**Background**

Shops, offices and packing benches staple receipts, order slips and thin booklets while standing, often with no desk to press on. They need a hand-held plier stapler: one hand squeezes it, and it drives a staple through the sheets and folds the legs behind them.

**Goals**

- Staple 2 to 20 sheets of 75 g/m² paper with one squeeze.
- Need no more than 150 N at the middle of the grip for 20 sheets.
- Measure no more than 75 mm across the open grip at that place, so that smaller hands can reach it.
- Open at least 9 mm at the staple line, and set a staple up to 40 mm in from the paper's edge.
- Reload, and clear a jam, by hand without tools.

**Constraints**

- Staples: standard 26/6, with a crown of 12.7 mm, legs of 6.35 mm and wire of 0.45 by 0.48 mm. It takes a full strip of 105, about 50 mm long.
- Length: 190 mm or less, to lie in a drawer tray.
- Mass: 450 g or less, since it is held all day.
- It hangs from a bench hook of 4 mm wire.
- A hard squeeze of 250 N at the middle of the grip must do no damage.
- A fall of 1 m from a bench must not shed any parts.
- Use is indoors and dry, with bare hands.
- Volume: 100,000 a year.
- Price: a middle-class tool. Cost matters, but it must outlast the cheapest ones.

---

**Getting a staple's force out of one hand**

I take 150 N at the staple for 20 sheets, an estimate to be tested. The other load case is the 250 N squeeze.

The strip, its pusher and a feed spring need a long magazine, so I put the main hinge at the rear and the staple line 155 mm ahead of it. The simplest tool would let the fingers pull the lower arm directly. With the hand centred 75 mm from the hinge, that takes 150 × 155 / 75 = 310 N, twice the limit.

So the handle becomes a separate lever. It turns on a front pin in the cover, 124.5 mm ahead of the hinge, and lifts the arm from below at 73 mm. The fingers pull about 105 mm behind the front pin.

Cover, arm and handle on three fixed pins would lock, so one contact must travel. I use a 9 mm roller in the arm on a ramped shoe in the handle. A level shoe would be simpler. At the clinch its push would pass 50 mm from the front pin and 74 mm from the hinge. With the spring that reopens the magazine, the arm needs 150 × 155 + 26 × 143 = 27.0 N·m. That makes 365 N at the roller and 365 × 50 / 105 = 174 N at the hand: too much.

I therefore slope the ramps 29° to the handle's web. They tilt forward as the handle shuts, and the levers become 28 mm and 70 mm. The roller then carries 390 N and the hand 104 N. If the full 150 N comes at the start of the drive, the levers are 34 and 73 mm and the hand needs 110 N. Allowing 15% for friction gives about 127 N. The price is more handle travel: 15.5° of swing, with the grip closing from 66 mm to 39 mm at mid-grip.

**Clamp first, then drive**

Arm, magazine and cover share the hinge. A leaf spring opens the arm from the magazine, and a coil spring opens the magazine from the cover. The paper must be clamped before a staple moves, so the leaf has to give way first. Fully closed, it resists with 22 N × 82 mm = 1.8 N·m. The coil starts at 14 N × 143 mm = 2.0 N·m. The order holds at these nominal forces, though without much to spare: a leaf 4% too thick is 12% stiffer, which uses up the margin. Both springs need force limits on their drawings before release.

After that the arm lifts the magazine 3.2°, which is 8.6 mm at the staple line, while the driver under the cover pushes one staple out. The magazine's raised walls then meet the front pin, so the thin nose takes none of the end blow.

When the hand lets go, a lug on the nose meets the foot of the driver's slot and stops the magazine. Two lobes on the handle meet stops turned out from the arm.

**A chute that can be opened**

The driver is spring steel, 0.45 mm thick against the staple's 0.48 mm, hardened to 50 HRC. The chute is 0.55 mm at the lid's guide, 0.6 mm at the rail and 0.7 mm at the magazine's floor. It widens downward so that no ledge catches the blade. The cost is looser guidance at the very bottom.

A fixed nose would be safer in a fall, but it would trap a jammed staple. I make the nose a spring clip. Its sloping claws draw it home, but alone they would let go at about 65 N. When a 1 m fall on the front end stops within 1 mm, the nose, staples and pusher, 16 g together, pull with 0.016 × 9.81 × 1 / 0.001 = 157 N.

So two barbs, cut out of the nose's sides, reach 0.6 mm into slots in the magazine. Their ends are square, so a forward pull doesn't cam them out as it does the claws. Each is 6 mm wide and 0.8 mm thick, with a section modulus of 0.64 mm³, and is loaded 1.6 mm out of line. At 200 MPa, bending and direct pull together, the two carry 2 × 200 / (1.6 / 0.64 + 1 / 4.8) = 148 N. That is short of 157 N, so they need the claws' help. To clear a jam, fingertips pushed in behind the flared tails spread the sides by about 1.1 mm, and the nose slides off forward.

For loading I consider a cover that hinges up. The cover carries the handle's front pin, so it could open only if that pin came out. Loading from the rear keeps the pin riveted. A latch catches in front of the hinge pin, and the latch, rod, spring and pusher draw out as one unit. The feed spring gives about 4 N on a full strip and 2 N on the last staple.

**Steel where the load goes**

Cover, handle and arm are S355 sheet of 1.2, 1.6 and 1.5 mm. At this volume I blank, form, trim and pierce them in press tools, then tumble and paint them. That asks for one thickness per piece, inside radii of about the thickness or more and pin holes pierced after forming.

At 250 N the roller carries 250 × 105 / 28.1 ≈ 930 N, and the anvil end 930 × 70 / 155 = 420 N. The arm is weakest at the front of the window that lets the shoe through. There the moment is 420 × 66 = 28 N·m. The two walls alone, 14.2 mm deep, have a section modulus of 101 mm³, so they see 280 MPa against a yield of 355.

The shoe bears on the roller along two edges of 1.5 mm. The contact pressure is 0.418 × √(930 × 206,000 / (3 × 4.5)) ≈ 1,600 MPa, which soft sheet cannot take. Shoe and roller are case-hardened to 58 HRC. The anvil is case-hardened too, since the staple points scrape along its two 0.9 mm grooves.

Magazine, rail, lid, shoe, nose and pusher are DC01 from progressive dies. Rail and lid are spot welded into the magazine, gauged from its front ends, and blackened with it. Driver, leaf spring and latch are spring strip. Their dies must allow for springback, so I gauge their free angles at try-out. Pins, studs and the feed rod are cold headed from C10C wire, nickel plated and riveted at assembly. Shouldered ends keep the hinge, front and roller joints free when they are closed. The two coil springs are wound and stress relieved.

I buy the 3 mm rivets and the two M4 washers beside the magazine.

**Putting it together**

1. Rivet the leaf spring into the arm, because the anvil then covers its rivet. Add the anvil on its own rivet, the roller on its pin and the guide studs.
2. Lay the welded magazine in the arm with its washers, and seat the coil spring on the lid.
3. Lower the cover, with the driver already riveted in, and fit the hinge pin.
4. Rivet the shoe into the handle, then slide the handle's cheeks in over the arm's stops and rivet the front pin.
5. Snap on the nose, then load staples and the feed unit from the rear.

**Against the brief**

- 26/6 staples, strip of 105: met. The strip takes 105 × 0.48 = 50.4 mm.
- 2 to 20 sheets: to be tested, at both ends of the range.
- 150 N squeeze: met by calculation at about 127 N, to be confirmed with the 20-sheet test.
- Grip of 75 mm: met, 66 mm at mid-grip. It is wider towards the tail.
- Jaw of 9 mm: met, 10.8 mm at the staple line.
- Staple 40 mm in: met, about 50 mm before the paper meets the leaf spring.
- Reloading and jams without tools: reloading is met in layout, clearing jams is still open. I expect about 8 N to free the latch and 15 N at each tail to spread the nose, both to be tested. But 15 N at 40 mm bends the roots of the nose's sides, where windows for the magazine's tongues leave 14.3 mm of width, to 15 × 40 / (14.3 × 0.8² / 6) ≈ 390 MPa, and DC01 yields at 280 MPa at most. The nose must change to spring strip, hardened after bending. Whether its sides then keep their spring after many openings is to be tested.
- Length of 190 mm: met, 172 mm at rest and about 182 mm squeezed shut.
- Mass of 450 g: met by estimate, about 400 g. All-steel levers are heavy.
- 4 mm hook: met, with a 5 mm hole.
- 250 N squeeze: to be tested. The arm holds by calculation, but shoe and anvil depend on their hardened skin.
- 1 m fall: to be tested. The nose's barbs fall short without the claws, even if an end-on drop takes 1 mm to stop. A harder stop may still unsnap the nose, so this stays open until the barbs are stronger, which the hardened strip would also give. A fall on the tail pulls the feed unit against its latch, and that load has yet to be worked out.
- Dry indoor use: met with paint, plating and blackening. Blackening would not do outdoors.
- 100,000 a year: met, with press, heading and coiling work throughout.
- Price: not costed. Nor is it shown that the tool outlasts the cheapest ones: the leaf spring's fatigue must be worked out, and wear of driver, shoe and anvil tested over many squeezes.

One weak spot lies outside the brief. The opening stops are meant for the springs only. Prising the handle open by force could damage them, and is to be tested.

design.py (build123d, millimetres) builds the pieces and their assembly, and ends with product, the parts list, where each made piece names the folder of its shop programs. Its other words: bodies: what moves as one, the first standing still; joins: how the copies of a body hold; joints: a tree, each at 0 in the pose drawn; after: joints that move first; holds_by: the pair that keeps a setting, or hand, or load; flexible: thin and springy; stops: copies that meet at the end of a range; followers: pushed along until they touch; springs: their two ends; order: each copy with the way it comes from, and how far; show: about six seconds of the product at work; stands: false if it is held, hung or bolted down; comes_out: pulls right out; pushed: stays until it is moved on; bends: pressed aside as the other moves; limbs: a latch, tab or flap that bends as part of its piece; yearly: how many are made in a year; spec: the ratings, loads, sizes and flows of such a product.

FILE: design.py
"""Plier stapler for 26/6 staples, in pressed steel.

Cover, magazine and anvil arm swing on the hinge pin. The handle turns on the front pin, and its shoe lifts the
arm's roller: the anvil clamps the paper, then lifts the magazine onto the driver. Staples go in from the rear;
the nose is spread and slid off to clear a jam. Outlines are lists of corners (x, z, radius).
"""
from math import hypot, radians, sin, tan

from build123d import *


# Staple 26/6
CROWN, LEG, WIRE_T, WIRE_W, WIRE_R, STAPLES = 12.7, 6.35, 0.45, 0.48, 0.2, 105

# Pins and rivets; a head is (diameter, height at the rim, height)
PLAY, GAP, RELIEF = 0.2, 0.3, 1  # in punched holes, between nested channels, beside tabs
PROUD = 0.1  # the trimming die leaves the pressed rims so much over their outline: seats and stops allow for it
HINGE_D, HINGE_TENON, HINGE_HEAD = 4, 3, (7, 0.9, 1.3)
FRONT_D, FRONT_TENON, FRONT_HEAD = 4, 3, (6, 0.5, 1.8)
AXLE_D, AXLE_TENON, AXLE_HEAD = 4, 2.4, (5.5, 0.4, 0.6)  # its low heads clear the handle
STUD_D, STUD_HEAD = 1.6, (3, 1.1, 1.3)  # the heads steer the magazine over the anvil
RIVET_D, RIVET_HEAD = 3, (5.2, 0, 1.8)
ANVIL_RIVET_D, ANVIL_SINK_D, COLLAR_D = 2.4, 4, 5  # both ends are riveted against its collar
WASHER_D, WASHER_BORE, WASHER_T = 9, 4.3, 0.8  # ISO 7089 M4, between magazine and arm

# Cover, from the hinge pin
COVER_T, COVER_R, COVER_W, COVER_TOP = 1.2, 3.6, 24, 15
COVER_BACK = [(-15, 11.5, 0), (-6, 10.5, 6), (19, COVER_TOP, 150), (165, COVER_TOP, 0)]  # its tail ends in a low lip
COVER_SIDE = [(-8, 16, 0), (-10, -6, 4), (42, -8, 5), (48, -2.7, 5), (160, -5, 1), (157.5, 16, 0)]
FRONT_X, FRONT_Z, TOP_RIVETS = 124.5, 8.5, (131, 144)

# Magazine, from the hinge pin
MAG_T, MAG_R, MAG_W = 1, 0.5, 15  # 13 inside, for the crown of the 26/6 staple
MAG_REAR, MAG_BOTTOM, MAG_TOP, CHUTE_X = -5.5, -10, 5.5, 155
MAG_STEP = (113, 118)  # the walls rise here, to meet the front pin
GUIDE_GAP, RAIL_GAP, FLOOR_GAP = 0.55, 0.6, 0.7  # the chute widens downward, so no ledge catches the driver
SHOULDER_Z = -8  # above this the walls' ends seat the nose; lid and rail are gauged from them for welding
TONGUE_Z, TONGUE_H, TONGUE_L = -2, 4, 1.2  # two tongues pass through the nose
NOSE_T, NOSE_R, NOSE_W, NOSE_TOP = 0.8, 0.8, 18.4, 8.5
NOSE_L, NOSE_HOLE_D, NOSE_HOLE = 34, 1.5, (-7.5, 0, -5)
NOSE_FREE = 3  # its sides are bent so many degrees further than they sit
CLAW_X, CLAW_Z, CLAW_W, CLAW_R, CLAW_DEPTH, CLAW_SLOT = -36, -4, 4, 0.4, 2.05, 3.5  # snap 0.8 into the magazine
CLAW_SLOPE, LEAD_SLOPE, LEAD_L = 65, 33, 5  # steep flanks draw the nose home; flared tails lead it on
CATCH_X, CATCH_Z, CATCH_W, CATCH_DEPTH, CATCH_LAND = -25, 1.5, 6, 1.5, 1.5  # square-ended barbs hold the nose in a fall
LUG_L, LUG_W, LUG_RISE = 3, 4, 1.5  # the nose's lug rides in the driver's slot
RAIL_T, RAIL_R, RAIL_W, RAIL_REAR, RAIL_TOP, RAIL_LEAD = 0.6, 0.6, 11, 32, -2.6, (6, 1.5)
LID_T, LID_R, LID_Z, LID_REAR, LID_FRONT, TAB_R = 0.6, 0.6, -1.7, 18, 151, 0.3
GUIDE_W, GUIDE_H, GUIDE_LEAN = 9, 4, 8  # the lid's end is turned up behind the driver
PEG_X, PEG_SPAN, PEG_W, PEG_H = 143.5, 6, 2.4, 3  # two tabs, cut from within the return spring's bore
JIG_HOLES = [(50, 3), (130, 4)]  # (x, diameter): magazine, rail and lid fit the welding jig one way only

# Anvil arm, from the hinge pin
ARM_T, ARM_R, ARM_W, ARM_TIP = 1.5, 3.5, 20, 162.5
KNEE_X, KNEE_Z, KNEE_R, HEEL_SLOPE, JAW_SLOPE = 91.5, -25, 25, 8, 6
ARM_EAR = [(73, 8.5, 2), (-5.5, 5, 4.5), (-5.5, -4, 5), (8, -27, 0)]  # its top, under the cover
THROAT_X, THROAT_R = 89.5, 3  # from here the rim rises to the ear, behind the handle's cheeks
STOP_Z, STOP_L, STOP_W, STOP_R = -7.5, 6, 27, 1.5  # two stops are turned out under the handle's cheeks
ROLLER_X, ROLLER_Z, ROLLER_D, ROLLER_L = 73, -15.5, 9, 16
WINDOW_X, WINDOW_L, WINDOW_W, WINDOW_R = 71, 35, 14, 2  # the shoe passes through the arm's floor
BEAD_W, BEAD_H, BEAD_SLOPE = 4, 0.5, 30  # raised, not sunk, so that it leaves the punch
STUD_X, STUD_Z = 64, -3.5
REAR_BEAD = (12, 0)  # centres the cover
ANVIL_T, ANVIL_REAR, ANVIL_RIVET_X, KEY_X, KEY_L, KEY_H = 1.5, 129, 147.5, 136, 6, 1.2
PAD_Z = -18.4  # a level pad in the floor, for the anvil's rivet
GROOVE_Y, GROOVE_R, GROOVE_ROUND, GROOVE_DEPTH = 4.2, 6, 1.5, 0.9  # the outer slopes take up the jaw's side play
GROOVE_L, GROOVE_SLOPE = 1, 5  # the floor rises inward, and presses the points into the paper

# Handle, from the front pin
HANDLE_T, HANDLE_R, GRIP_W = 1.6, 3.6, 25
WEB_X, WEB_Z, WEB_R, WEB_SLOPE = -100, -31.5, 250, 5
GRIP_SIDE = [(-68.5, -18.5, 2), (-105, -20, 120), (-144, -31.5, 1), (-144, -38, 0), (-52, -38, 0), (-52, -33, 5)]
CHEEK_R, CHEEK_REAR, CHEEK_SLOPE = 4.2, -55, 18.5
NECK_X, NECK_Z, NECK_R = -47.5, -19, 2
LOBE_X, LOBE_Z, LOBE_W, LOBE_ROOT = -41.5, -22.5, 2.5, -39.3  # the lobes meet the arm's stops
STEP_Z, STEP_SLOPE, STEP_R = -20, 30, 1.5  # the cheeks step out round the cover
HANG_X, HANG_D = -136.5, 5
SHOE_T, SHOE_R, SHOE_W, SHOE_X, SHOE_L, SHOE_PITCH = 1.5, 0.8, 13.2, -61.5, 16.5, 7.5

# Driver, springs and feed
BLADE_T, BLADE_W, BLADE_REAR, BLADE_PRESS = 0.45, 12.6, 126, 0.05  # thinner than one staple
BLADE_FREE = 1.5  # bent so many degrees less than it sits, to lie on the nose
BLADE_LEAN = 1  # at full stroke it still leans back, clear of the nose's top edge
LEAF_T, LEAF_W, LEAF_R, LEAF_RIVET_X, LEAF_FOOT = 0.7, 12.6, 5, 136, 5.5  # riveted under the anvil
LEAF_TIP_X, LEAF_TOE, LEAF_FREE = 82, (3, 1), 7.5  # bent so many degrees further than it sits
RETURN_WIRE, RETURN_D, RETURN_COILS, RETURN_FREE = 0.9, 8.7, 9, 35.5  # it yields after the jaw spring
FEED_WIRE, FEED_D, FEED_COILS, FEED_FREE = 0.35, 3.8, 90, 150
ROD_D, ROD_TENON, ROD_HEAD, ROD_Z = 2.5, 1.6, (3.3, 0.4, 1), -5
PUSHER_T, PUSHER_L, PUSHER_H, PUSHER_TAB = 0.4, 22, 5.8, (1.5, 8, 5.6)
PUSHER_CAM = (1, 1, 2.5)  # its legs stand ahead of its top, on a slope; the driver cams an empty pusher back
FEED_SPARE = 4  # the rod lets the pusher reach the nose, with so much to spare
LATCH_T, LATCH_W, LATCH_L, LATCH_X, LATCH_TOP, LATCH_HEEL, LATCH_SLOPE = 0.5, 12, 38.5, 30, 2.3, -4.2, 13
LATCH_LIP, LATCH_FREE = 4.5, 5  # its leaf is sprung up against the hinge pin, and ends inside the cover
BARB_W, BARB_SLOPE = 5, 43

# Angles at rest, and the handle's swing
JAW_ANGLE, DRIVE_ANGLE, COVER_ANGLE, HANDLE_ANGLE, SQUEEZE = 4, 3.2, 4.8, 15.5, 15.5
LEAN, HINGE_HEIGHT = 12.5, 63


def slope(angle):
    return tan(radians(angle))


def point(frame, x, z, y=0):
    return (frame * Pos(x, y, z)).position


def arm_floor(x):
    return KNEE_Z + abs(x - KNEE_X) * slope(JAW_SLOPE if x > KNEE_X else HEEL_SLOPE)


def handle_web(x):
    return WEB_Z - abs(x - WEB_X) * slope(WEB_SLOPE)


# Places: the magazine's on the floor, the others' from the magazine
REST = Pos(Z=HINGE_HEIGHT) * Rot(Y=LEAN)
COVER, COVER_SHUT, ARM = Rot(Y=-COVER_ANGLE), Rot(Y=DRIVE_ANGLE - COVER_ANGLE), Rot(Y=JAW_ANGLE)
HANDLE = COVER * Pos(FRONT_X, 0, FRONT_Z) * Rot(Y=-HANDLE_ANGLE)
LEAF_SEAT = Pos(LEAF_RIVET_X, 0, arm_floor(LEAF_RIVET_X)) * Rot(Y=-JAW_SLOPE) * Pos(Z=ARM_T)
SHOE_SEAT = Pos(SHOE_X, 0, handle_web(SHOE_X)) * Rot(Y=WEB_SLOPE) * Pos(Z=HANDLE_T)
LATCH_LEAF = Pos(-LATCH_T / 2, 0, LATCH_HEEL) * Rot(Y=LATCH_SLOPE)

MAG_FLOOR, MAG_FRONT, STAPLE_X = MAG_BOTTOM + MAG_T, CHUTE_X - FLOOR_GAP, CHUTE_X - WIRE_W / 2
CHEEK_W = COVER_W + 2 * (GAP + HANDLE_T)
SEAT_Z = MAG_BOTTOM - ANVIL_T - PROUD  # as trimmed, the arm's rims carry the anvil with no gap
MAG_CREST = point(COVER_SHUT, FRONT_X, FRONT_Z).Z - FRONT_D / 2  # the front pin ends the stroke here
STOP_X = point(ARM.inverse() * HANDLE, LOBE_X, LOBE_Z).X + 2 * PROUD
LUG_Z = NOSE_TOP + LUG_RISE
STRIP_X = CHUTE_X - STAPLES * WIRE_W
PUSHER_X, FEED_TRAVEL = STRIP_X - PUSHER_L, CHUTE_X + FEED_SPARE - STRIP_X
FEED_L = PUSHER_X - LATCH_X
ROD_L = FEED_L + PUSHER_T + FEED_TRAVEL
RETURN_FOOT, RETURN_TOP = Vector(PEG_X, 0, LID_Z + LID_T), point(COVER, TOP_RIVETS[1], COVER_TOP - COVER_T - BLADE_T)
RETURN_L = (RETURN_TOP - RETURN_FOOT).length - GAP

# Outlines
ARM_BACK = [(-10, arm_floor(-10), 0), (KNEE_X, KNEE_Z, KNEE_R), (168, arm_floor(168), 0)]
ARM_SIDE = [*ARM_EAR, (ARM_TIP, -27, 0), (ARM_TIP, SEAT_Z, 0.8),
            (KEY_X + KEY_L / 2, SEAT_Z, 0), (KEY_X + KEY_L / 2, SEAT_Z + KEY_H, 0.6),
            (KEY_X - KEY_L / 2, SEAT_Z + KEY_H, 0.6), (KEY_X - KEY_L / 2, SEAT_Z, 0),
            (STOP_X + STOP_L, SEAT_Z, 2), (STOP_X + STOP_L, 0, 0), (STOP_X, 0, 0), (STOP_X, SEAT_Z, 2),
            (THROAT_X, SEAT_Z, THROAT_R)]
HANDLE_BACK = [(-150, handle_web(-150), 0), (WEB_X, WEB_Z, WEB_R), (10, handle_web(10), 0)]
CHEEK_TIP = CHEEK_R / slope(CHEEK_SLOPE / 2)
HANDLE_SIDE = [*GRIP_SIDE, (NECK_X, NECK_Z, NECK_R), (LOBE_X - LOBE_W, NECK_Z, 1), (LOBE_X - LOBE_W, LOBE_Z, 1),
               (LOBE_X, LOBE_Z, 1), (LOBE_ROOT, CHEEK_R - (CHEEK_TIP - LOBE_ROOT) * slope(CHEEK_SLOPE), NECK_R),
               (CHEEK_TIP, CHEEK_R, CHEEK_R), (CHEEK_REAR, CHEEK_R, 4)]
MAG_SIDE = [(MAG_REAR, MAG_BOTTOM, 0), (MAG_FRONT, MAG_BOTTOM, 0), (MAG_FRONT, SHOULDER_Z, 0), (CHUTE_X, SHOULDER_Z, 0.4),
            (CHUTE_X, TONGUE_Z - TONGUE_H / 2, 0), (CHUTE_X + TONGUE_L, TONGUE_Z - TONGUE_H / 2, 0.4),
            (CHUTE_X + TONGUE_L, TONGUE_Z + TONGUE_H / 2, 0.4), (CHUTE_X, TONGUE_Z + TONGUE_H / 2, 0),
            (CHUTE_X, MAG_CREST, 1), (MAG_STEP[1], MAG_CREST, 2), (MAG_STEP[0], MAG_TOP, 2), (MAG_REAR, MAG_TOP, 5)]

UP, DOWN = (Align.CENTER, Align.CENTER, Align.MIN), (Align.CENTER, Align.CENTER, Align.MAX)
AHEAD = (Align.MIN, Align.CENTER, Align.CENTER)


def rounded(corners):
    """A polygon with rounded corners."""
    with BuildSketch() as sketch:
        with BuildLine():
            Polyline([corner[:2] for corner in corners], close=True)
        make_face()
        for u, v, radius in corners:
            if radius:
                fillet(sketch.vertices().sort_by_distance((u, v, 0))[0], radius)
    return sketch.face()


def symmetric(half):
    """A cross section, from the corners of one side."""
    return rounded(half + [(-y, z, radius) for y, z, radius in reversed(half)])


def prism(corners, width=2 * CHEEK_W):
    """A side outline, extruded to both sides."""
    with BuildPart() as part:
        with BuildSketch(Plane.XZ):
            add(rounded(corners))
        extrude(amount=width / 2, both=True)
    return part.part


def strip(line, thickness, radius, width, corner=1):
    """A strip that is bent along its middle line; the corners of its last end are rounded."""
    with BuildPart() as part:
        with BuildSketch(Plane.XZ):
            with BuildLine():
                FilletPolyline(line, radius=radius + thickness / 2)
            trace(line_width=thickness)
        extrude(amount=width / 2, both=True)
        end = part.faces().sort_by_distance((line[-1][0], 0, line[-1][1]))[0]
        fillet(end.edges().sort_by(SortBy.LENGTH)[:2], corner)
    return part.part


def channel(rear, front, width, back, rim, thickness, radius):
    """A straight channel along x, from the height of its back to that of its rim."""
    with BuildPart() as part:
        with BuildSketch(Plane.YZ.offset(rear)):
            for inset, mode in ((0, Mode.ADD), (thickness, Mode.SUBTRACT)):
                y, z, r = width / 2 - inset, back + (inset if rim > back else -inset), radius + thickness - inset
                add(rounded([(-y, rim, 0), (-y, z, r), (y, z, r), (y, rim, 0)]), mode=mode)
        extrude(amount=front - rear, dir=(1, 0, 0))
    return part.part


def trough(back, mouth, width, radius, inset):
    """The solid form of a pressed channel with a curved back, inset from its outer face."""
    with BuildPart() as part:
        with BuildSketch(Plane.XZ):
            add(rounded([*back, (back[-1][0], mouth, 0), (back[0][0], mouth, 0)]))
            if inset:
                offset(amount=-inset)
        extrude(amount=width / 2 - inset, both=True)
        lengthwise = part.edges().filter_by(Axis.Y, reverse=True).filter_by(Axis.Z, reverse=True)
        fillet([edge for edge in lengthwise if abs(edge.center().Z - mouth) > radius], radius - inset)
    return part.part


def cross_holes(x, z, near, far):
    """Holes for a pin's shank in the near wall and for its end in the far one."""
    with BuildPart() as part:
        with Locations(Pos(x, 0, z) * Rot(X=90)):
            Cylinder((near + PLAY) / 2, CHEEK_W, align=UP)
            Cylinder((far + PLAY) / 2, CHEEK_W, align=DOWN)
    return part.part


def dome(diameter, rim, height):
    with BuildPart() as part:
        with BuildSketch(Plane.XZ):
            with BuildLine():
                Polyline([(0, height), (0, 0), (diameter / 2, 0)] + ([(diameter / 2, rim)] if rim else []))
                TangentArc((0, height), (diameter / 2, rim), tangent=(1, 0))
            make_face()
        revolve()
    return part.part


def closing_head(shank):
    """The low head that is formed on a shank after fitting."""
    with BuildPart() as part:
        Cylinder(0.8 * shank, 0.3 * shank, align=DOWN)
        fillet(part.edges().sort_by(Axis.Z)[0], 0.25 * shank)
    return part.part


def pin(head, shank, length, tenon, wall):
    """A headed pin along -z. Its tenon passes a wall and is riveted over, so that the shank stays free."""
    with BuildPart() as part:
        add(dome(*head))
        Cylinder(shank / 2, length, align=DOWN)
        Cylinder(tenon / 2, length + wall, align=DOWN)
        with Locations((0, 0, -length - wall)):
            add(closing_head(tenon))
    return part.part


def rivet(grip):
    with BuildPart() as part:
        Cylinder(RIVET_D / 2, grip, align=DOWN)
        with Locations(Pos(), Pos(Z=-grip) * Rot(X=180)):
            add(dome(*RIVET_HEAD))
    return part.part


def tube(outer, bore, length):
    with BuildPart() as part:
        Cylinder(outer / 2, length, align=UP)
        Hole(bore / 2)
    return part.part


def cover_form(inset):
    return trough(COVER_BACK, -15, COVER_W, COVER_R, inset)


def make_cover():
    with BuildPart() as part:
        add(cover_form(0))
        add(cover_form(COVER_T), mode=Mode.SUBTRACT)
        add(prism(COVER_SIDE), mode=Mode.INTERSECT)
        add(cross_holes(0, 0, HINGE_D, HINGE_TENON), mode=Mode.SUBTRACT)
        add(cross_holes(FRONT_X, FRONT_Z, FRONT_D, FRONT_D), mode=Mode.SUBTRACT)
        with Locations([(x, 0, COVER_TOP) for x in TOP_RIVETS]):
            Hole((RIVET_D + PLAY) / 2)
    return part.part


def arm_form(inset):
    crest, pad = BEAD_W - 2 * inset * slope(BEAD_SLOPE / 2), COLLAR_D / 2 + inset * slope(BEAD_SLOPE / 2)
    wall, ledge = ARM_W / 2 - inset, STOP_Z - ARM_T + inset
    with BuildPart() as part:
        add(trough(ARM_BACK, 15, ARM_W, ARM_R, inset))
        for x, z in ((STUD_X, STUD_Z), REAR_BEAD):  # the beads run out at the rim
            for side in (1, -1):
                for rise, width in ((BEAD_H, crest), (0, crest + 2 * BEAD_H / slope(BEAD_SLOPE))):
                    with BuildSketch(Plane.XZ.offset(side * (wall + rise))):
                        SlotCenterPoint((x, 10), (x, z), width)
                loft(ruled=True)
        with BuildSketch(Plane.YZ.offset(STOP_X + STOP_L / 2)):  # ledges that are trimmed to the stops
            add(symmetric([(wall, ledge - 5, 0), (wall, ledge, STOP_R + inset), (wall + 8, ledge, 0), (wall + 8, 14, 0)]))
        extrude(amount=STOP_L / 2 + ARM_T + GAP - inset, both=True)
        with Locations((ANVIL_RIVET_X, 0, PAD_Z + inset)):
            Cone(pad + 2 / slope(BEAD_SLOPE), pad, 2, align=DOWN, mode=Mode.SUBTRACT)
        split(bisect_by=Plane.XY.offset(12), keep=Keep.BOTTOM)
    return part.part


def make_anvil_arm():
    with BuildPart() as part:
        add(arm_form(0))
        add(arm_form(ARM_T), mode=Mode.SUBTRACT)
        add(prism(ARM_SIDE, STOP_W), mode=Mode.INTERSECT)
        add(cross_holes(0, 0, HINGE_D, HINGE_D), mode=Mode.SUBTRACT)
        add(cross_holes(STUD_X, STUD_Z, STUD_D, STUD_D), mode=Mode.SUBTRACT)
        add(cross_holes(ROLLER_X, ROLLER_Z, AXLE_D, AXLE_TENON), mode=Mode.SUBTRACT)
        with BuildSketch(), Locations((WINDOW_X, 0)):
            RectangleRounded(WINDOW_L, WINDOW_W, WINDOW_R)
        extrude(amount=KNEE_Z, mode=Mode.SUBTRACT)
        for seat, shank in ((LEAF_SEAT, RIVET_D), (Pos(ANVIL_RIVET_X), ANVIL_RIVET_D)):
            with Locations(seat):
                Hole((shank + PLAY) / 2)
    return part.part


def handle_form(inset):
    low, high, z = GRIP_W / 2 - inset, CHEEK_W / 2 - inset, STEP_Z + inset * slope(STEP_SLOPE / 2)
    cheek = [(low, STEP_Z - 4, 0), (low, z, STEP_R + inset),
             (high, z + (high - low) / slope(STEP_SLOPE), STEP_R + HANDLE_T - inset), (high, 10, 0)]
    with BuildPart() as part:
        add(trough(HANDLE_BACK, 10, GRIP_W, HANDLE_R, inset))
        with BuildSketch(Plane.YZ.offset(HANDLE_BACK[0][0] + inset)):
            add(symmetric(cheek))
        extrude(amount=HANDLE_BACK[-1][0] - HANDLE_BACK[0][0] - 2 * inset, dir=(1, 0, 0))
    return part.part


def make_handle():
    with BuildPart() as part:
        add(handle_form(0))
        add(handle_form(HANDLE_T), mode=Mode.SUBTRACT)
        add(prism(HANDLE_SIDE), mode=Mode.INTERSECT)
        add(cross_holes(0, 0, FRONT_D, FRONT_TENON), mode=Mode.SUBTRACT)
        with Locations((HANG_X, 0, 0)):
            Hole(HANG_D / 2)
        with Locations(SHOE_SEAT), GridLocations(SHOE_PITCH, 0, 2, 1):
            Hole((RIVET_D + PLAY) / 2)
    return part.part


def make_shoe():
    """Its two straight ramps tilt forward as the handle shuts, so the leverage is greatest at the clinch."""
    rest, shut = (point((HANDLE * Rot(Y=squeeze) * SHOE_SEAT).inverse() * ARM * Rot(Y=-jaw), ROLLER_X, ROLLER_Z)
                  for squeeze, jaw in ((0, 0), (SQUEEZE, JAW_ANGLE + DRIVE_ANGLE)))
    fall = (rest.Z - shut.Z) / (shut.X - rest.X)
    x, z = SHOE_L / 2, rest.Z + fall * rest.X - ROLLER_D / 2 * hypot(1, fall)
    with BuildPart() as part:
        add(channel(-x, x, SHOE_W, 0, z + fall * x, SHOE_T, SHOE_R))
        add(prism([(-x, 0, 0), (x, 0, 0), (x, z - fall * x, 0.8), (-x, z + fall * x, 1.5)]), mode=Mode.INTERSECT)
        with GridLocations(SHOE_PITCH, 0, 2, 1):
            Hole((RIVET_D + PLAY) / 2)
    return part.part


def anvil_form(depth):
    """All that lies deeper than this under the anvil's face and its two clinching grooves."""
    with BuildPart() as grooves:
        with BuildSketch(Plane.YZ), Locations(Pos(GROOVE_Y, GROOVE_R - GROOVE_DEPTH) * Rot(Z=-GROOVE_SLOPE) * Pos(-GROOVE_L / 2)):
            SlotCenterToCenter(GROOVE_L, 2 * (GROOVE_R + depth))
        extrude(amount=WIRE_W / 2 + GROOVE_ROUND + depth, both=True)
        fillet(grooves.edges().filter_by(Axis.X, reverse=True), GROOVE_ROUND + depth)
        split(bisect_by=Plane.XZ, keep=Keep.BOTTOM)
        mirror(about=Plane.XZ)
    with BuildPart() as part:
        with Locations((0, 0, -depth)):
            Box(80, 50, 15 - depth, align=DOWN)
        add(grooves.part, mode=Mode.SUBTRACT)
    return part.part


def anvil_outline():
    with BuildSketch() as sketch:
        with Locations(((ANVIL_REAR + ARM_TIP) / 2 - STAPLE_X, 0)):
            RectangleRounded(ARM_TIP - ANVIL_REAR, ARM_W, 1)
        with Locations((KEY_X - STAPLE_X, 0)), GridLocations(0, ARM_W, 1, 2):  # notches for the arm's keys
            RectangleRounded(KEY_L + 2 * PLAY, 2 * (ARM_T + GAP), 0.8, mode=Mode.SUBTRACT)
    return sketch.face()

def make_anvil():
    with BuildPart() as part:
        extrude(anvil_outline(), amount=-2 * ANVIL_T)
        add(anvil_form(0), mode=Mode.INTERSECT)
        add(anvil_form(ANVIL_T), mode=Mode.SUBTRACT)
        with Locations((ANVIL_RIVET_X - STAPLE_X, 0, 0)):
            CounterSinkHole((ANVIL_RIVET_D + PLAY) / 2, ANVIL_SINK_D / 2, counter_sink_angle=90)
    return part.part

def make_magazine():
    flank = CLAW_X - (NOSE_W - NOSE_T - MAG_W) / 2 / slope(CLAW_SLOPE) + NOSE_T / 2 / sin(radians(CLAW_SLOPE))
    with BuildPart() as part:
        add(channel(MAG_REAR, CHUTE_X + TONGUE_L, MAG_W, MAG_BOTTOM, MAG_CREST, MAG_T, MAG_R))
        add(prism(MAG_SIDE), mode=Mode.INTERSECT)
        add(cross_holes(0, 0, HINGE_D, HINGE_D), mode=Mode.SUBTRACT)
        with BuildSketch(Plane.XZ):
            with Locations((CHUTE_X + flank - CLAW_SLOT / 2, CLAW_Z)):  # the claws bear on the front edges
                RectangleRounded(CLAW_SLOT, CLAW_W + 2 * PLAY, PLAY)
            with Locations((CHUTE_X + CATCH_X + PLAY - CLAW_SLOT / 2, CATCH_Z)):  # the barbs stand just clear of theirs
                RectangleRounded(CLAW_SLOT, CATCH_W + 2 * PLAY, PLAY)
        extrude(amount=MAG_W, both=True, mode=Mode.SUBTRACT)
        for x, diameter in JIG_HOLES:
            with Locations((x, 0, 0)):
                Hole(diameter / 2)
    return part.part


def make_rail():
    run, drop = RAIL_LEAD
    with BuildPart() as part:
        add(channel(RAIL_REAR, CHUTE_X - RAIL_GAP, RAIL_W, MAG_FLOOR, RAIL_TOP, RAIL_T, RAIL_R))
        add(prism([(RAIL_REAR, RAIL_TOP - drop, 0), (RAIL_REAR + run, RAIL_TOP, 0), (RAIL_REAR, RAIL_TOP, 0)]), mode=Mode.SUBTRACT)
        for x, diameter in JIG_HOLES:
            with Locations((x, 0, 0)):
                Hole(diameter / 2)
    return part.part


def make_lid():
    z, root, peg = LID_Z + LID_T / 2, (PEG_SPAN + PLAY) / 2 + TAB_R, (PEG_SPAN - LID_T) / 2
    guide = CHUTE_X - GUIDE_GAP - TAB_R - LID_T + (TAB_R + LID_T / 2) * slope(45 + GUIDE_LEAN / 2)
    with BuildPart() as part:
        add(channel(LID_REAR, LID_FRONT, MAG_W - 2 * MAG_T, LID_Z, MAG_TOP, LID_T, LID_R))
        add(strip([(LID_FRONT, z), (guide, z), (guide - GUIDE_H * slope(GUIDE_LEAN), z + GUIDE_H)], LID_T, TAB_R, GUIDE_W))
        with Locations((PEG_X, 0, z)):
            Box(2 * root, PEG_W + 2 * LID_T, LID_T, mode=Mode.SUBTRACT)
        with Locations(Pos(PEG_X), Pos(PEG_X) * Rot(Z=180)):
            add(strip([(root, z), (peg, z), (peg, LID_Z + PEG_H)], LID_T, TAB_R, PEG_W, corner=0.5))
        for x, diameter in JIG_HOLES:
            with Locations((x, 0, 0)):
                Hole(diameter / 2)
    return part.part


def make_nose():
    x, y, z, tip = NOSE_T / 2, (NOSE_W - NOSE_T) / 2, LUG_Z + NOSE_T / 2, CLAW_X - CLAW_DEPTH / slope(CLAW_SLOPE)
    claw = [(-NOSE_L, y), (CLAW_X, y), (tip, y - CLAW_DEPTH), (tip - LEAD_L, y - CLAW_DEPTH + LEAD_L * slope(LEAD_SLOPE))]
    root = CATCH_X - CATCH_LAND - CATCH_DEPTH / slope(LEAD_SLOPE)
    catch = [(root - RELIEF, y), (root, y), (CATCH_X - CATCH_LAND, y - CATCH_DEPTH), (CATCH_X, y - CATCH_DEPTH)]
    with BuildPart() as part:
        with Locations(Rot(Y=-90)):
            add(channel(MAG_BOTTOM, NOSE_TOP, NOSE_W, -NOSE_T, NOSE_L, NOSE_T, NOSE_R))
        fillet(part.edges().filter_by(Axis.Y).group_by(Axis.X)[0], 1)
        add(strip([(x, NOSE_TOP), (x, z), (-LUG_L, z)], NOSE_T, CLAW_R, LUG_W))
        with Locations([Pos(Z=CLAW_Z) * Rot(X=turn) for turn in (90, -90)]):
            add(strip(claw, NOSE_T, CLAW_R, CLAW_W))
        with Locations([Pos(Z=CATCH_Z) * Rot(X=turn) for turn in (90, -90)]):  # the barbs are cut out of the sides
            with Locations(((root + CATCH_X) / 2, 0, y)):
                Box(CATCH_X - root + 2 * RELIEF, CATCH_W + 2 * RELIEF, 2 * NOSE_T, mode=Mode.SUBTRACT)
            add(strip(catch, NOSE_T, CLAW_R, CATCH_W, corner=0.5))
        with Locations((-NOSE_R, 0, TONGUE_Z)), GridLocations(0, NOSE_W, 1, 2):  # windows for the tongues
            Box(NOSE_T + NOSE_R, NOSE_W - MAG_W + 2 * MAG_T + PLAY, TONGUE_H + PLAY, align=AHEAD, mode=Mode.SUBTRACT)
        with Locations(Pos(NOSE_HOLE) * Rot(X=90)):
            Hole(NOSE_HOLE_D / 2)
    return part.part


def make_driver():
    tip = point(COVER_SHUT.inverse(), CHUTE_X + BLADE_PRESS - BLADE_T / 2, MAG_BOTTOM)
    foot = COVER_TOP - COVER_T - BLADE_T / 2
    knee = tip.X + (foot - tip.Z) * slope(COVER_ANGLE - DRIVE_ANGLE - BLADE_LEAN)
    low, high = LUG_Z - CHUTE_X * slope(DRIVE_ANGLE), LUG_Z + NOSE_T + RELIEF
    with BuildPart() as part:
        add(strip([(BLADE_REAR, foot), (knee, foot), (tip.X, tip.Z)], BLADE_T, 4 * BLADE_T, BLADE_W, corner=0.3))
        with Locations([(x, 0, foot) for x in TOP_RIVETS]):
            Hole((RIVET_D + PLAY) / 2)
        with BuildSketch(COVER_SHUT.inverse() * Plane.YZ.offset(CHUTE_X).location), Locations((0, (low + high) / 2)):
            RectangleRounded(LUG_W + RELIEF, high - low, 0.5)  # the slot's foot stops the return
        extrude(amount=3 * BLADE_T, both=True, mode=Mode.SUBTRACT)
    return part.part


def make_jaw_spring():
    crest = point((ARM * LEAF_SEAT).inverse(), LEAF_TIP_X, MAG_BOTTOM)
    line = [(LEAF_FOOT, LEAF_T / 2), (-LEAF_FOOT, LEAF_T / 2), (crest.X, crest.Z), (crest.X - LEAF_TOE[0], crest.Z - LEAF_TOE[1])]
    with BuildPart() as part:
        add(strip(line, LEAF_T, LEAF_R, LEAF_W))
        Hole((RIVET_D + PLAY) / 2)
    return part.part


def make_pusher():
    top, (tab_l, tab_w, tab_h), (run, land, drop) = RAIL_TOP + PUSHER_T - ROD_Z, PUSHER_TAB, PUSHER_CAM
    x, z = PUSHER_T / 2, top - PUSHER_T / 2
    cam = [(PUSHER_L - run, top, 0), (PUSHER_L - run, top - land, 0), (PUSHER_L, top - land - drop, 0), (PUSHER_L, top, 0)]
    with BuildPart() as part:
        add(channel(tab_l, PUSHER_L, BLADE_W, top, top - PUSHER_H, PUSHER_T, WIRE_R))
        add(prism(cam), mode=Mode.SUBTRACT)
        add(strip([(tab_l, z), (x, z), (x, top - tab_h)], PUSHER_T, WIRE_R, tab_w))
        with Locations(Rot(Y=90)):
            Hole((ROD_D + PLAY) / 2)
    return part.part


def make_latch():
    tail = [point(LATCH_LEAF, -LATCH_L, z) for z in (0, -LATCH_LIP)]
    line = [(-LATCH_T / 2, LATCH_TOP), (-LATCH_T / 2, LATCH_HEEL), *[(p.X, p.Z) for p in tail]]
    tip = point(LATCH_LEAF.inverse(), HINGE_D / 2 + LATCH_T / 3 - LATCH_X, -ROD_Z)
    root = tip.X + tip.Z / slope(BARB_SLOPE - LATCH_SLOPE)
    barb_l = hypot(root - tip.X, tip.Z)
    with BuildPart() as part:
        add(strip(line, LATCH_T, 4 * LATCH_T, LATCH_W, corner=1.5))
        with Locations(LATCH_LEAF):  # the barb ducks under the hinge pin and snaps up in front of it
            with Locations((root - barb_l / 2, 0, 0)):
                Box(barb_l + 2 * RELIEF, BARB_W + 2 * RELIEF, 2 * LATCH_T, mode=Mode.SUBTRACT)
            add(strip([(root + RELIEF, 0), (root, 0), (tip.X, tip.Z)], LATCH_T, 4 * LATCH_T, BARB_W))
        with Locations(Rot(Y=90)):
            Hole((ROD_TENON + PLAY / 2) / 2, 2 * LATCH_T)
    return part.part


def make_hinge_pin():
    return pin(HINGE_HEAD, HINGE_D, COVER_W - COVER_T, HINGE_TENON, COVER_T)


def make_front_pin():
    return pin(FRONT_HEAD, FRONT_D, CHEEK_W - HANDLE_T, FRONT_TENON, HANDLE_T)


def make_roller_pin():
    return pin(AXLE_HEAD, AXLE_D, ARM_W - ARM_T, AXLE_TENON, ARM_T)


def make_roller():
    return tube(ROLLER_D, AXLE_D + PLAY, ROLLER_L)


def make_guide_stud():
    return pin(STUD_HEAD, STUD_D, ARM_T, STUD_D, 0)


def make_feed_rod():
    return pin(ROD_HEAD, ROD_D, ROD_L, ROD_TENON, LATCH_T)


def make_anvil_rivet():
    length = MAG_BOTTOM - PAD_Z
    with BuildPart() as part:
        Cone(ANVIL_RIVET_D / 2, ANVIL_SINK_D / 2, (ANVIL_SINK_D - ANVIL_RIVET_D) / 2, align=DOWN)
        Cylinder(ANVIL_RIVET_D / 2, length, align=DOWN)
        with Locations((0, 0, -ANVIL_T)):
            Cylinder(COLLAR_D / 2, length - ANVIL_T - ARM_T, align=DOWN)
        with Locations((0, 0, -length)):
            add(closing_head(ANVIL_RIVET_D))
    return part.part


def make_top_rivet():
    return rivet(COVER_T + BLADE_T)


def make_spring_rivet():
    return rivet(ARM_T + LEAF_T)


def make_shoe_rivet():
    return rivet(HANDLE_T + SHOE_T)


def make_washer():
    return tube(WASHER_D, WASHER_BORE, WASHER_T)


def make_return_spring():
    return tube(RETURN_D, RETURN_D - 2 * RETURN_WIRE, RETURN_L)


def make_feed_spring():
    return tube(FEED_D, FEED_D - 2 * FEED_WIRE, FEED_L)


def make_staple():
    return channel(0, WIRE_W, CROWN, WIRE_T, WIRE_T - LEG, WIRE_T, WIRE_R)


def make_staple_strip():
    return channel(0, (STAPLES - 1) * WIRE_W, CROWN, WIRE_T, WIRE_T - LEG, WIRE_T, WIRE_R)


if __name__ == "__main__":
    top_rivet, shoe_rivet, washer, guide_stud = make_top_rivet(), make_shoe_rivet(), make_washer(), make_guide_stud()
    stud_seats = [Pos(STUD_X, 0, STUD_Z) * Rot(X=turn) * Pos(Z=ARM_T - BEAD_H - ARM_W / 2) for turn in (-90, 90)]
    spring_seat = Plane(RETURN_FOOT, z_dir=RETURN_TOP - RETURN_FOOT).offset(GAP / 2).location
    assembly = Compound(children=[
        REST * COVER * make_cover(),  # Cover-1
        REST * COVER * make_driver(),  # Driver-1
        *[REST * COVER * Pos(x, 0, COVER_TOP) * top_rivet for x in TOP_RIVETS],  # Top rivet
        REST * Rot(X=90) * Pos(Z=COVER_W / 2) * make_hinge_pin(),  # Hinge pin-1
        *[REST * Rot(X=turn) * Pos(Z=(MAG_W + PLAY) / 2) * washer for turn in (90, -90)],  # Washer
        REST * HANDLE * make_handle(),  # Handle-1
        REST * HANDLE * Rot(X=90) * Pos(Z=CHEEK_W / 2) * make_front_pin(),  # Front pin-1
        REST * HANDLE * SHOE_SEAT * make_shoe(),  # Shoe-1
        *[REST * HANDLE * SHOE_SEAT * Pos(side * SHOE_PITCH / 2, 0, SHOE_T) * shoe_rivet for side in (1, -1)],  # Shoe rivet
        REST * ARM * make_anvil_arm(),  # Anvil arm-1
        REST * ARM * Pos(STAPLE_X, 0, MAG_BOTTOM) * make_anvil(),  # Anvil-1
        REST * ARM * Pos(ANVIL_RIVET_X, 0, MAG_BOTTOM) * make_anvil_rivet(),  # Anvil rivet-1
        REST * ARM * LEAF_SEAT * make_jaw_spring(),  # Jaw spring-1
        REST * ARM * LEAF_SEAT * Pos(Z=LEAF_T) * make_spring_rivet(),  # Spring rivet-1
        REST * ARM * Pos(ROLLER_X, ROLLER_L / 2, ROLLER_Z) * Rot(X=90) * make_roller(),  # Roller-1
        REST * ARM * Pos(ROLLER_X, -ARM_W / 2, ROLLER_Z) * Rot(X=90) * make_roller_pin(),  # Roller pin-1
        *[REST * ARM * seat * guide_stud for seat in stud_seats],  # Guide stud
        REST * make_magazine(),  # Magazine-1
        REST * make_rail(),  # Rail-1
        REST * make_lid(),  # Lid-1
        REST * Pos(CHUTE_X) * make_nose(),  # Nose-1
        REST * spring_seat * make_return_spring(),  # Return spring-1
        REST * Pos(LATCH_X, 0, ROD_Z) * make_latch(),  # Latch-1
        REST * Pos(LATCH_X + ROD_L, 0, ROD_Z) * Rot(Y=90) * make_feed_rod(),  # Feed rod-1
        REST * Pos(LATCH_X, 0, ROD_Z) * Rot(Y=90) * make_feed_spring(),  # Feed spring-1
        REST * Pos(PUSHER_X, 0, ROD_Z) * make_pusher(),  # Pusher-1
        REST * Pos(STRIP_X, 0, RAIL_TOP) * make_staple_strip(),  # Staple strip-1
        REST * Pos(CHUTE_X - WIRE_W, 0, RAIL_TOP) * make_staple(),  # Staple-1
    ])


def made(name, material, finish, **more):
    return {name: {"folder": name.lower().replace(" ", "_"), "material": material, "finish": finish, **more}}


def way(x, z, frame=Pos()):
    """A direction or a move in one of the places above."""
    return point(REST * frame, x, z) - point(REST * frame, 0, 0)


SHEET, WIRE, SPRING = "steel DC01", "cold-heading steel C10C", "spring steel"
LEVER = "structural steel S355"
HINGE = {"type": "hinge", "on": "cover", "at": REST.position, "axis": [0, -1, 0]}
product = {
    "name": "Plier stapler",
    "yearly": 100000,
    "pieces": {
        **made("Cover", LEVER, "black paint"),
        **made("Handle", LEVER, "black paint"),
        **made("Anvil arm", LEVER, "grey paint"),
        **made("Anvil", SHEET, "nickel"),
        **made("Magazine", SHEET, "blackened steel"),
        **made("Rail", SHEET, "blackened steel"),
        **made("Lid", SHEET, "blackened steel"),
        **made("Nose", SHEET, "blackened steel"),
        **made("Shoe", SHEET, "blackened steel"),
        **made("Pusher", SHEET, "zinc steel"),
        **made("Driver", SPRING, "blackened steel", flexible=True),
        **made("Jaw spring", SPRING, "blackened steel", flexible=True),
        **made("Latch", SPRING, "blackened steel", flexible=True),
        **made("Return spring", SPRING, "steel"),
        **made("Feed spring", SPRING, "steel"),
        **made("Hinge pin", WIRE, "nickel", set=True),
        **made("Front pin", WIRE, "nickel", set=True),
        **made("Roller pin", WIRE, "nickel", set=True),
        **made("Guide stud", WIRE, "nickel", set=True),
        **made("Anvil rivet", WIRE, "nickel", set=True),
        **made("Feed rod", WIRE, "nickel", set=True),
        **made("Roller", WIRE, "blackened steel"),
        "Top rivet": {"bought": "RIVET 3x1.65", "finish": "nickel"},
        "Spring rivet": {"bought": "RIVET 3x2.2", "finish": "nickel"},
        "Shoe rivet": {"bought": "RIVET 3x3.1", "finish": "nickel"},
        "Washer": {"bought": "ISO7089 M4"},
        "Staple strip": {"bought": "strip of 26/6 staples", "finish": "zinc steel", "material": "mild steel S235"},
        "Staple": {"bought": "26/6 staple", "finish": "zinc steel", "material": "mild steel S235", "flexible": True},
    },
    "bodies": {
        "cover": ["Cover-1", "Driver-1", "Top rivet-1", "Top rivet-2", "Hinge pin-1", "Washer-1", "Washer-2", "Return spring-1"],
        "handle": ["Handle-1", "Front pin-1", "Shoe-1", "Shoe rivet-1", "Shoe rivet-2"],
        "arm": ["Anvil arm-1", "Anvil-1", "Anvil rivet-1", "Jaw spring-1", "Spring rivet-1",
                "Roller pin-1", "Guide stud-1", "Guide stud-2"],
        "roller": ["Roller-1"],
        "magazine": ["Magazine-1", "Rail-1", "Lid-1", "Nose-1", "Staple strip-1"],  # the strip slides on as it is used
        "feed unit": ["Latch-1", "Feed rod-1", "Feed spring-1"],
        "pusher": ["Pusher-1"],
        "staple": ["Staple-1"],
    },
    "joins": [
        ["Rail-1", "Magazine-1", "weld"], ["Lid-1", "Magazine-1", "weld"],  # spot welds
        ["Nose-1", "Magazine-1", "snap"],  # spread by its flared tails, it slides off and lays the chute open
        ["Feed rod-1", "Latch-1", "stake"], ["Hinge pin-1", "Cover-1", "stake"], ["Front pin-1", "Handle-1", "stake"],
        ["Anvil rivet-1", "Anvil arm-1", "stake"], ["Roller pin-1", "Anvil arm-1", "stake"],
        ["Guide stud-1", "Anvil arm-1", "stake"], ["Guide stud-2", "Anvil arm-1", "stake"],
    ],
    "joints": [
        {"name": "squeeze", "type": "hinge", "on": "cover", "moves": "handle", "at": (REST * HANDLE).position,
         "axis": [0, 1, 0], "range": [0, SQUEEZE], "holds_by": "hand"},
        {"name": "jaw", **HINGE, "moves": "arm", "range": [0, JAW_ANGLE + DRIVE_ANGLE]},
        {"name": "roller", "type": "hinge", "on": "arm", "moves": "roller", "at": point(REST * ARM, ROLLER_X, ROLLER_Z),
         "axis": [0, 1, 0]},
        {"name": "drive", **HINGE, "moves": "magazine", "range": [0, DRIVE_ANGLE]},
        {"name": "staple", "type": "slide", "on": "magazine", "moves": "staple", "at": point(REST, STAPLE_X, RAIL_TOP),
         "axis": way(0, -1), "range": [0, RAIL_TOP + WIRE_T - MAG_BOTTOM + PLAY], "comes_out": True},
        {"name": "load", "type": "slide", "on": "magazine", "moves": "feed unit", "at": point(REST, LATCH_X, ROD_Z),
         "axis": way(-1, 0), "range": [0, 165], "comes_out": True, "after": {"latch": 7}, "holds_by": ["Latch-1", "Hinge pin-1"]},
        {"name": "feed", "type": "slide", "on": "feed unit", "moves": "pusher", "at": point(REST, PUSHER_X, ROD_Z),
         "axis": way(1, 0), "range": [0, FEED_TRAVEL]},
    ],
    "followers": [
        {"joint": "jaw", "between": ["Roller-1", "Shoe-1"], "toward": -1},
        {"joint": "drive", "between": ["Magazine-1", "Anvil-1"], "toward": -1},
        {"joint": "staple", "between": ["Staple-1", "Driver-1"], "pushed": True},
        {"joint": "feed", "between": ["Pusher-1", "Staple strip-1"], "toward": 1},
    ],
    "stops": [
        {"joint": "squeeze", "at": 0, "between": ["Handle-1", "Anvil arm-1"]},
        # The next two pairs touch earlier, and stall when the magazine meets the front pin
        {"joint": "squeeze", "at": SQUEEZE, "between": ["Shoe-1", "Roller-1"]},
        {"joint": "jaw", "at": JAW_ANGLE + DRIVE_ANGLE, "between": ["Anvil-1", "Magazine-1"]},
        {"joint": "drive", "at": 0, "between": ["Nose-1", "Driver-1"]},
        {"joint": "drive", "at": DRIVE_ANGLE, "between": ["Magazine-1", "Front pin-1"]},
        {"joint": "feed", "at": FEED_TRAVEL, "between": ["Pusher-1", "Feed rod-1"]},
    ],
    "limbs": [{"name": "latch", "of": "Latch-1", "box": [[-LATCH_L - 1, -LATCH_W, -5], [-3, LATCH_W, 8]],
               "at": point(REST * Pos(LATCH_X, 0, ROD_Z) * LATCH_LEAF, -3, 0), "axis": [0, -1, 0], "range": [0, 10]}],
    "bends": [["Driver-1", "Nose-1"]],

    "springs": [
        {"copy": "Return spring-1", "from": ["magazine", (REST * Pos(RETURN_FOOT)).position],
         "to": ["cover", (REST * Pos(RETURN_TOP)).position]},
        {"copy": "Jaw spring-1", "from": ["arm", point(REST * ARM * LEAF_SEAT, LEAF_FOOT, 0)],
         "to": ["magazine", point(REST, LEAF_TIP_X, MAG_BOTTOM)]},
        {"copy": "Feed spring-1", "from": ["feed unit", point(REST, LATCH_X, ROD_Z)], "to": ["pusher", point(REST, PUSHER_X, ROD_Z)]},
    ],

    "order": [
        {"put": ["Anvil arm-1"]},
        {"put": ["Jaw spring-1"], "from": way(0, 1), "travel": 40},
        {"put": ["Spring rivet-1"], "from": way(0, 1, ARM * LEAF_SEAT), "travel": 40},
        {"put": ["Anvil rivet-1"], "from": way(0, 1, ARM), "travel": 30},
        {"put": ["Anvil-1"], "from": way(0, 1, ARM), "travel": 30},
        {"put": ["Roller-1"], "from": way(0, 1, ARM), "travel": 35},
        {"put": ["Roller pin-1"], "from": [0, -1, 0], "travel": 30},
        {"put": ["Guide stud-1"], "path": [[0, 6, 0], way(0, 30)]},
        {"put": ["Guide stud-2"], "path": [[0, -6, 0], way(0, 30)]},
        {"group": "magazine", "steps": [
            {"put": ["Magazine-1"]},
            {"put": ["Rail-1"], "from": way(0, 1), "travel": 20},
            {"put": ["Lid-1"], "from": way(0, 1), "travel": 20}]},
        {"put": ["@magazine"], "from": way(0, 1), "travel": 40},
        {"put": ["Washer-1", "Washer-2"], "from": way(0, 1), "travel": 20},  # on a short jig pin until the hinge pin goes in
        {"put": ["Return spring-1"], "from": way(0, 1), "travel": 30},
        {"group": "cover", "steps": [
            {"put": ["Cover-1"]},
            {"put": ["Driver-1"], "from": way(0, -1, COVER), "travel": 30},
            {"put": ["Top rivet-1", "Top rivet-2"], "from": way(0, 1, COVER), "travel": 10}]},
        {"put": ["@cover"], "from": way(0, 1), "travel": 40},
        {"put": ["Hinge pin-1"], "from": [0, -1, 0], "travel": 30},
        {"group": "handle", "steps": [
            {"put": ["Handle-1"]},
            {"put": ["Shoe-1"], "from": way(0, 1, HANDLE * SHOE_SEAT), "travel": 50},
            {"put": ["Shoe rivet-1", "Shoe rivet-2"], "from": way(0, 1, HANDLE * SHOE_SEAT), "travel": 50}]},
        {"put": ["@handle"], "path": [way(-48, -16, HANDLE), way(0, -50)]},  # its cheeks slide in over the stops
        {"put": ["Front pin-1"], "from": [0, -1, 0], "travel": 35},
        {"put": ["Nose-1"], "from": way(1, 0), "travel": 55},
        {"put": ["Staple-1"], "from": way(-1, 0), "travel": 170},  # glued to the strip, and goes in with it
        {"put": ["Staple strip-1"], "from": way(-1, 0), "travel": 170},
        {"group": "feed unit", "steps": [
            {"put": ["Feed rod-1"]},
            {"put": ["Pusher-1"], "from": way(-1, 0), "travel": 90},
            {"put": ["Feed spring-1"], "from": way(-1, 0), "travel": 70},
            {"put": ["Latch-1"], "from": way(-1, 0), "travel": 10}]},
        {"put": ["@feed unit"], "from": way(-1, 0), "travel": 160},
    ],
    "show": [
        {"move": {"squeeze": 8}, "seconds": 0.8},
        {"move": {"squeeze": SQUEEZE}, "seconds": 2, "steady": True},
        {"move": {"squeeze": 0}, "seconds": 0.8},
        {"move": {"latch": 7}, "seconds": 0.3},
        {"move": {"load": 80}, "seconds": 1},
        {"move": {"load": 0}, "seconds": 1},
        {"move": {"latch": 0}, "seconds": 0.3},
    ],
    "stands": False,  # held in the hand
    "spec": {
        "size": [170, None, 73],
        "work": [{"drive": "squeeze", "by": "hand", "out": "staple", "travel": 7, "newtons": 150},
                 {"drive": "squeeze", "by": "hand", "out": "drive", "travel": DRIVE_ANGLE, "newtons": 150 * CHUTE_X}],
        "loads": [{"joint": "squeeze", "newtons": 150}],
    },
}
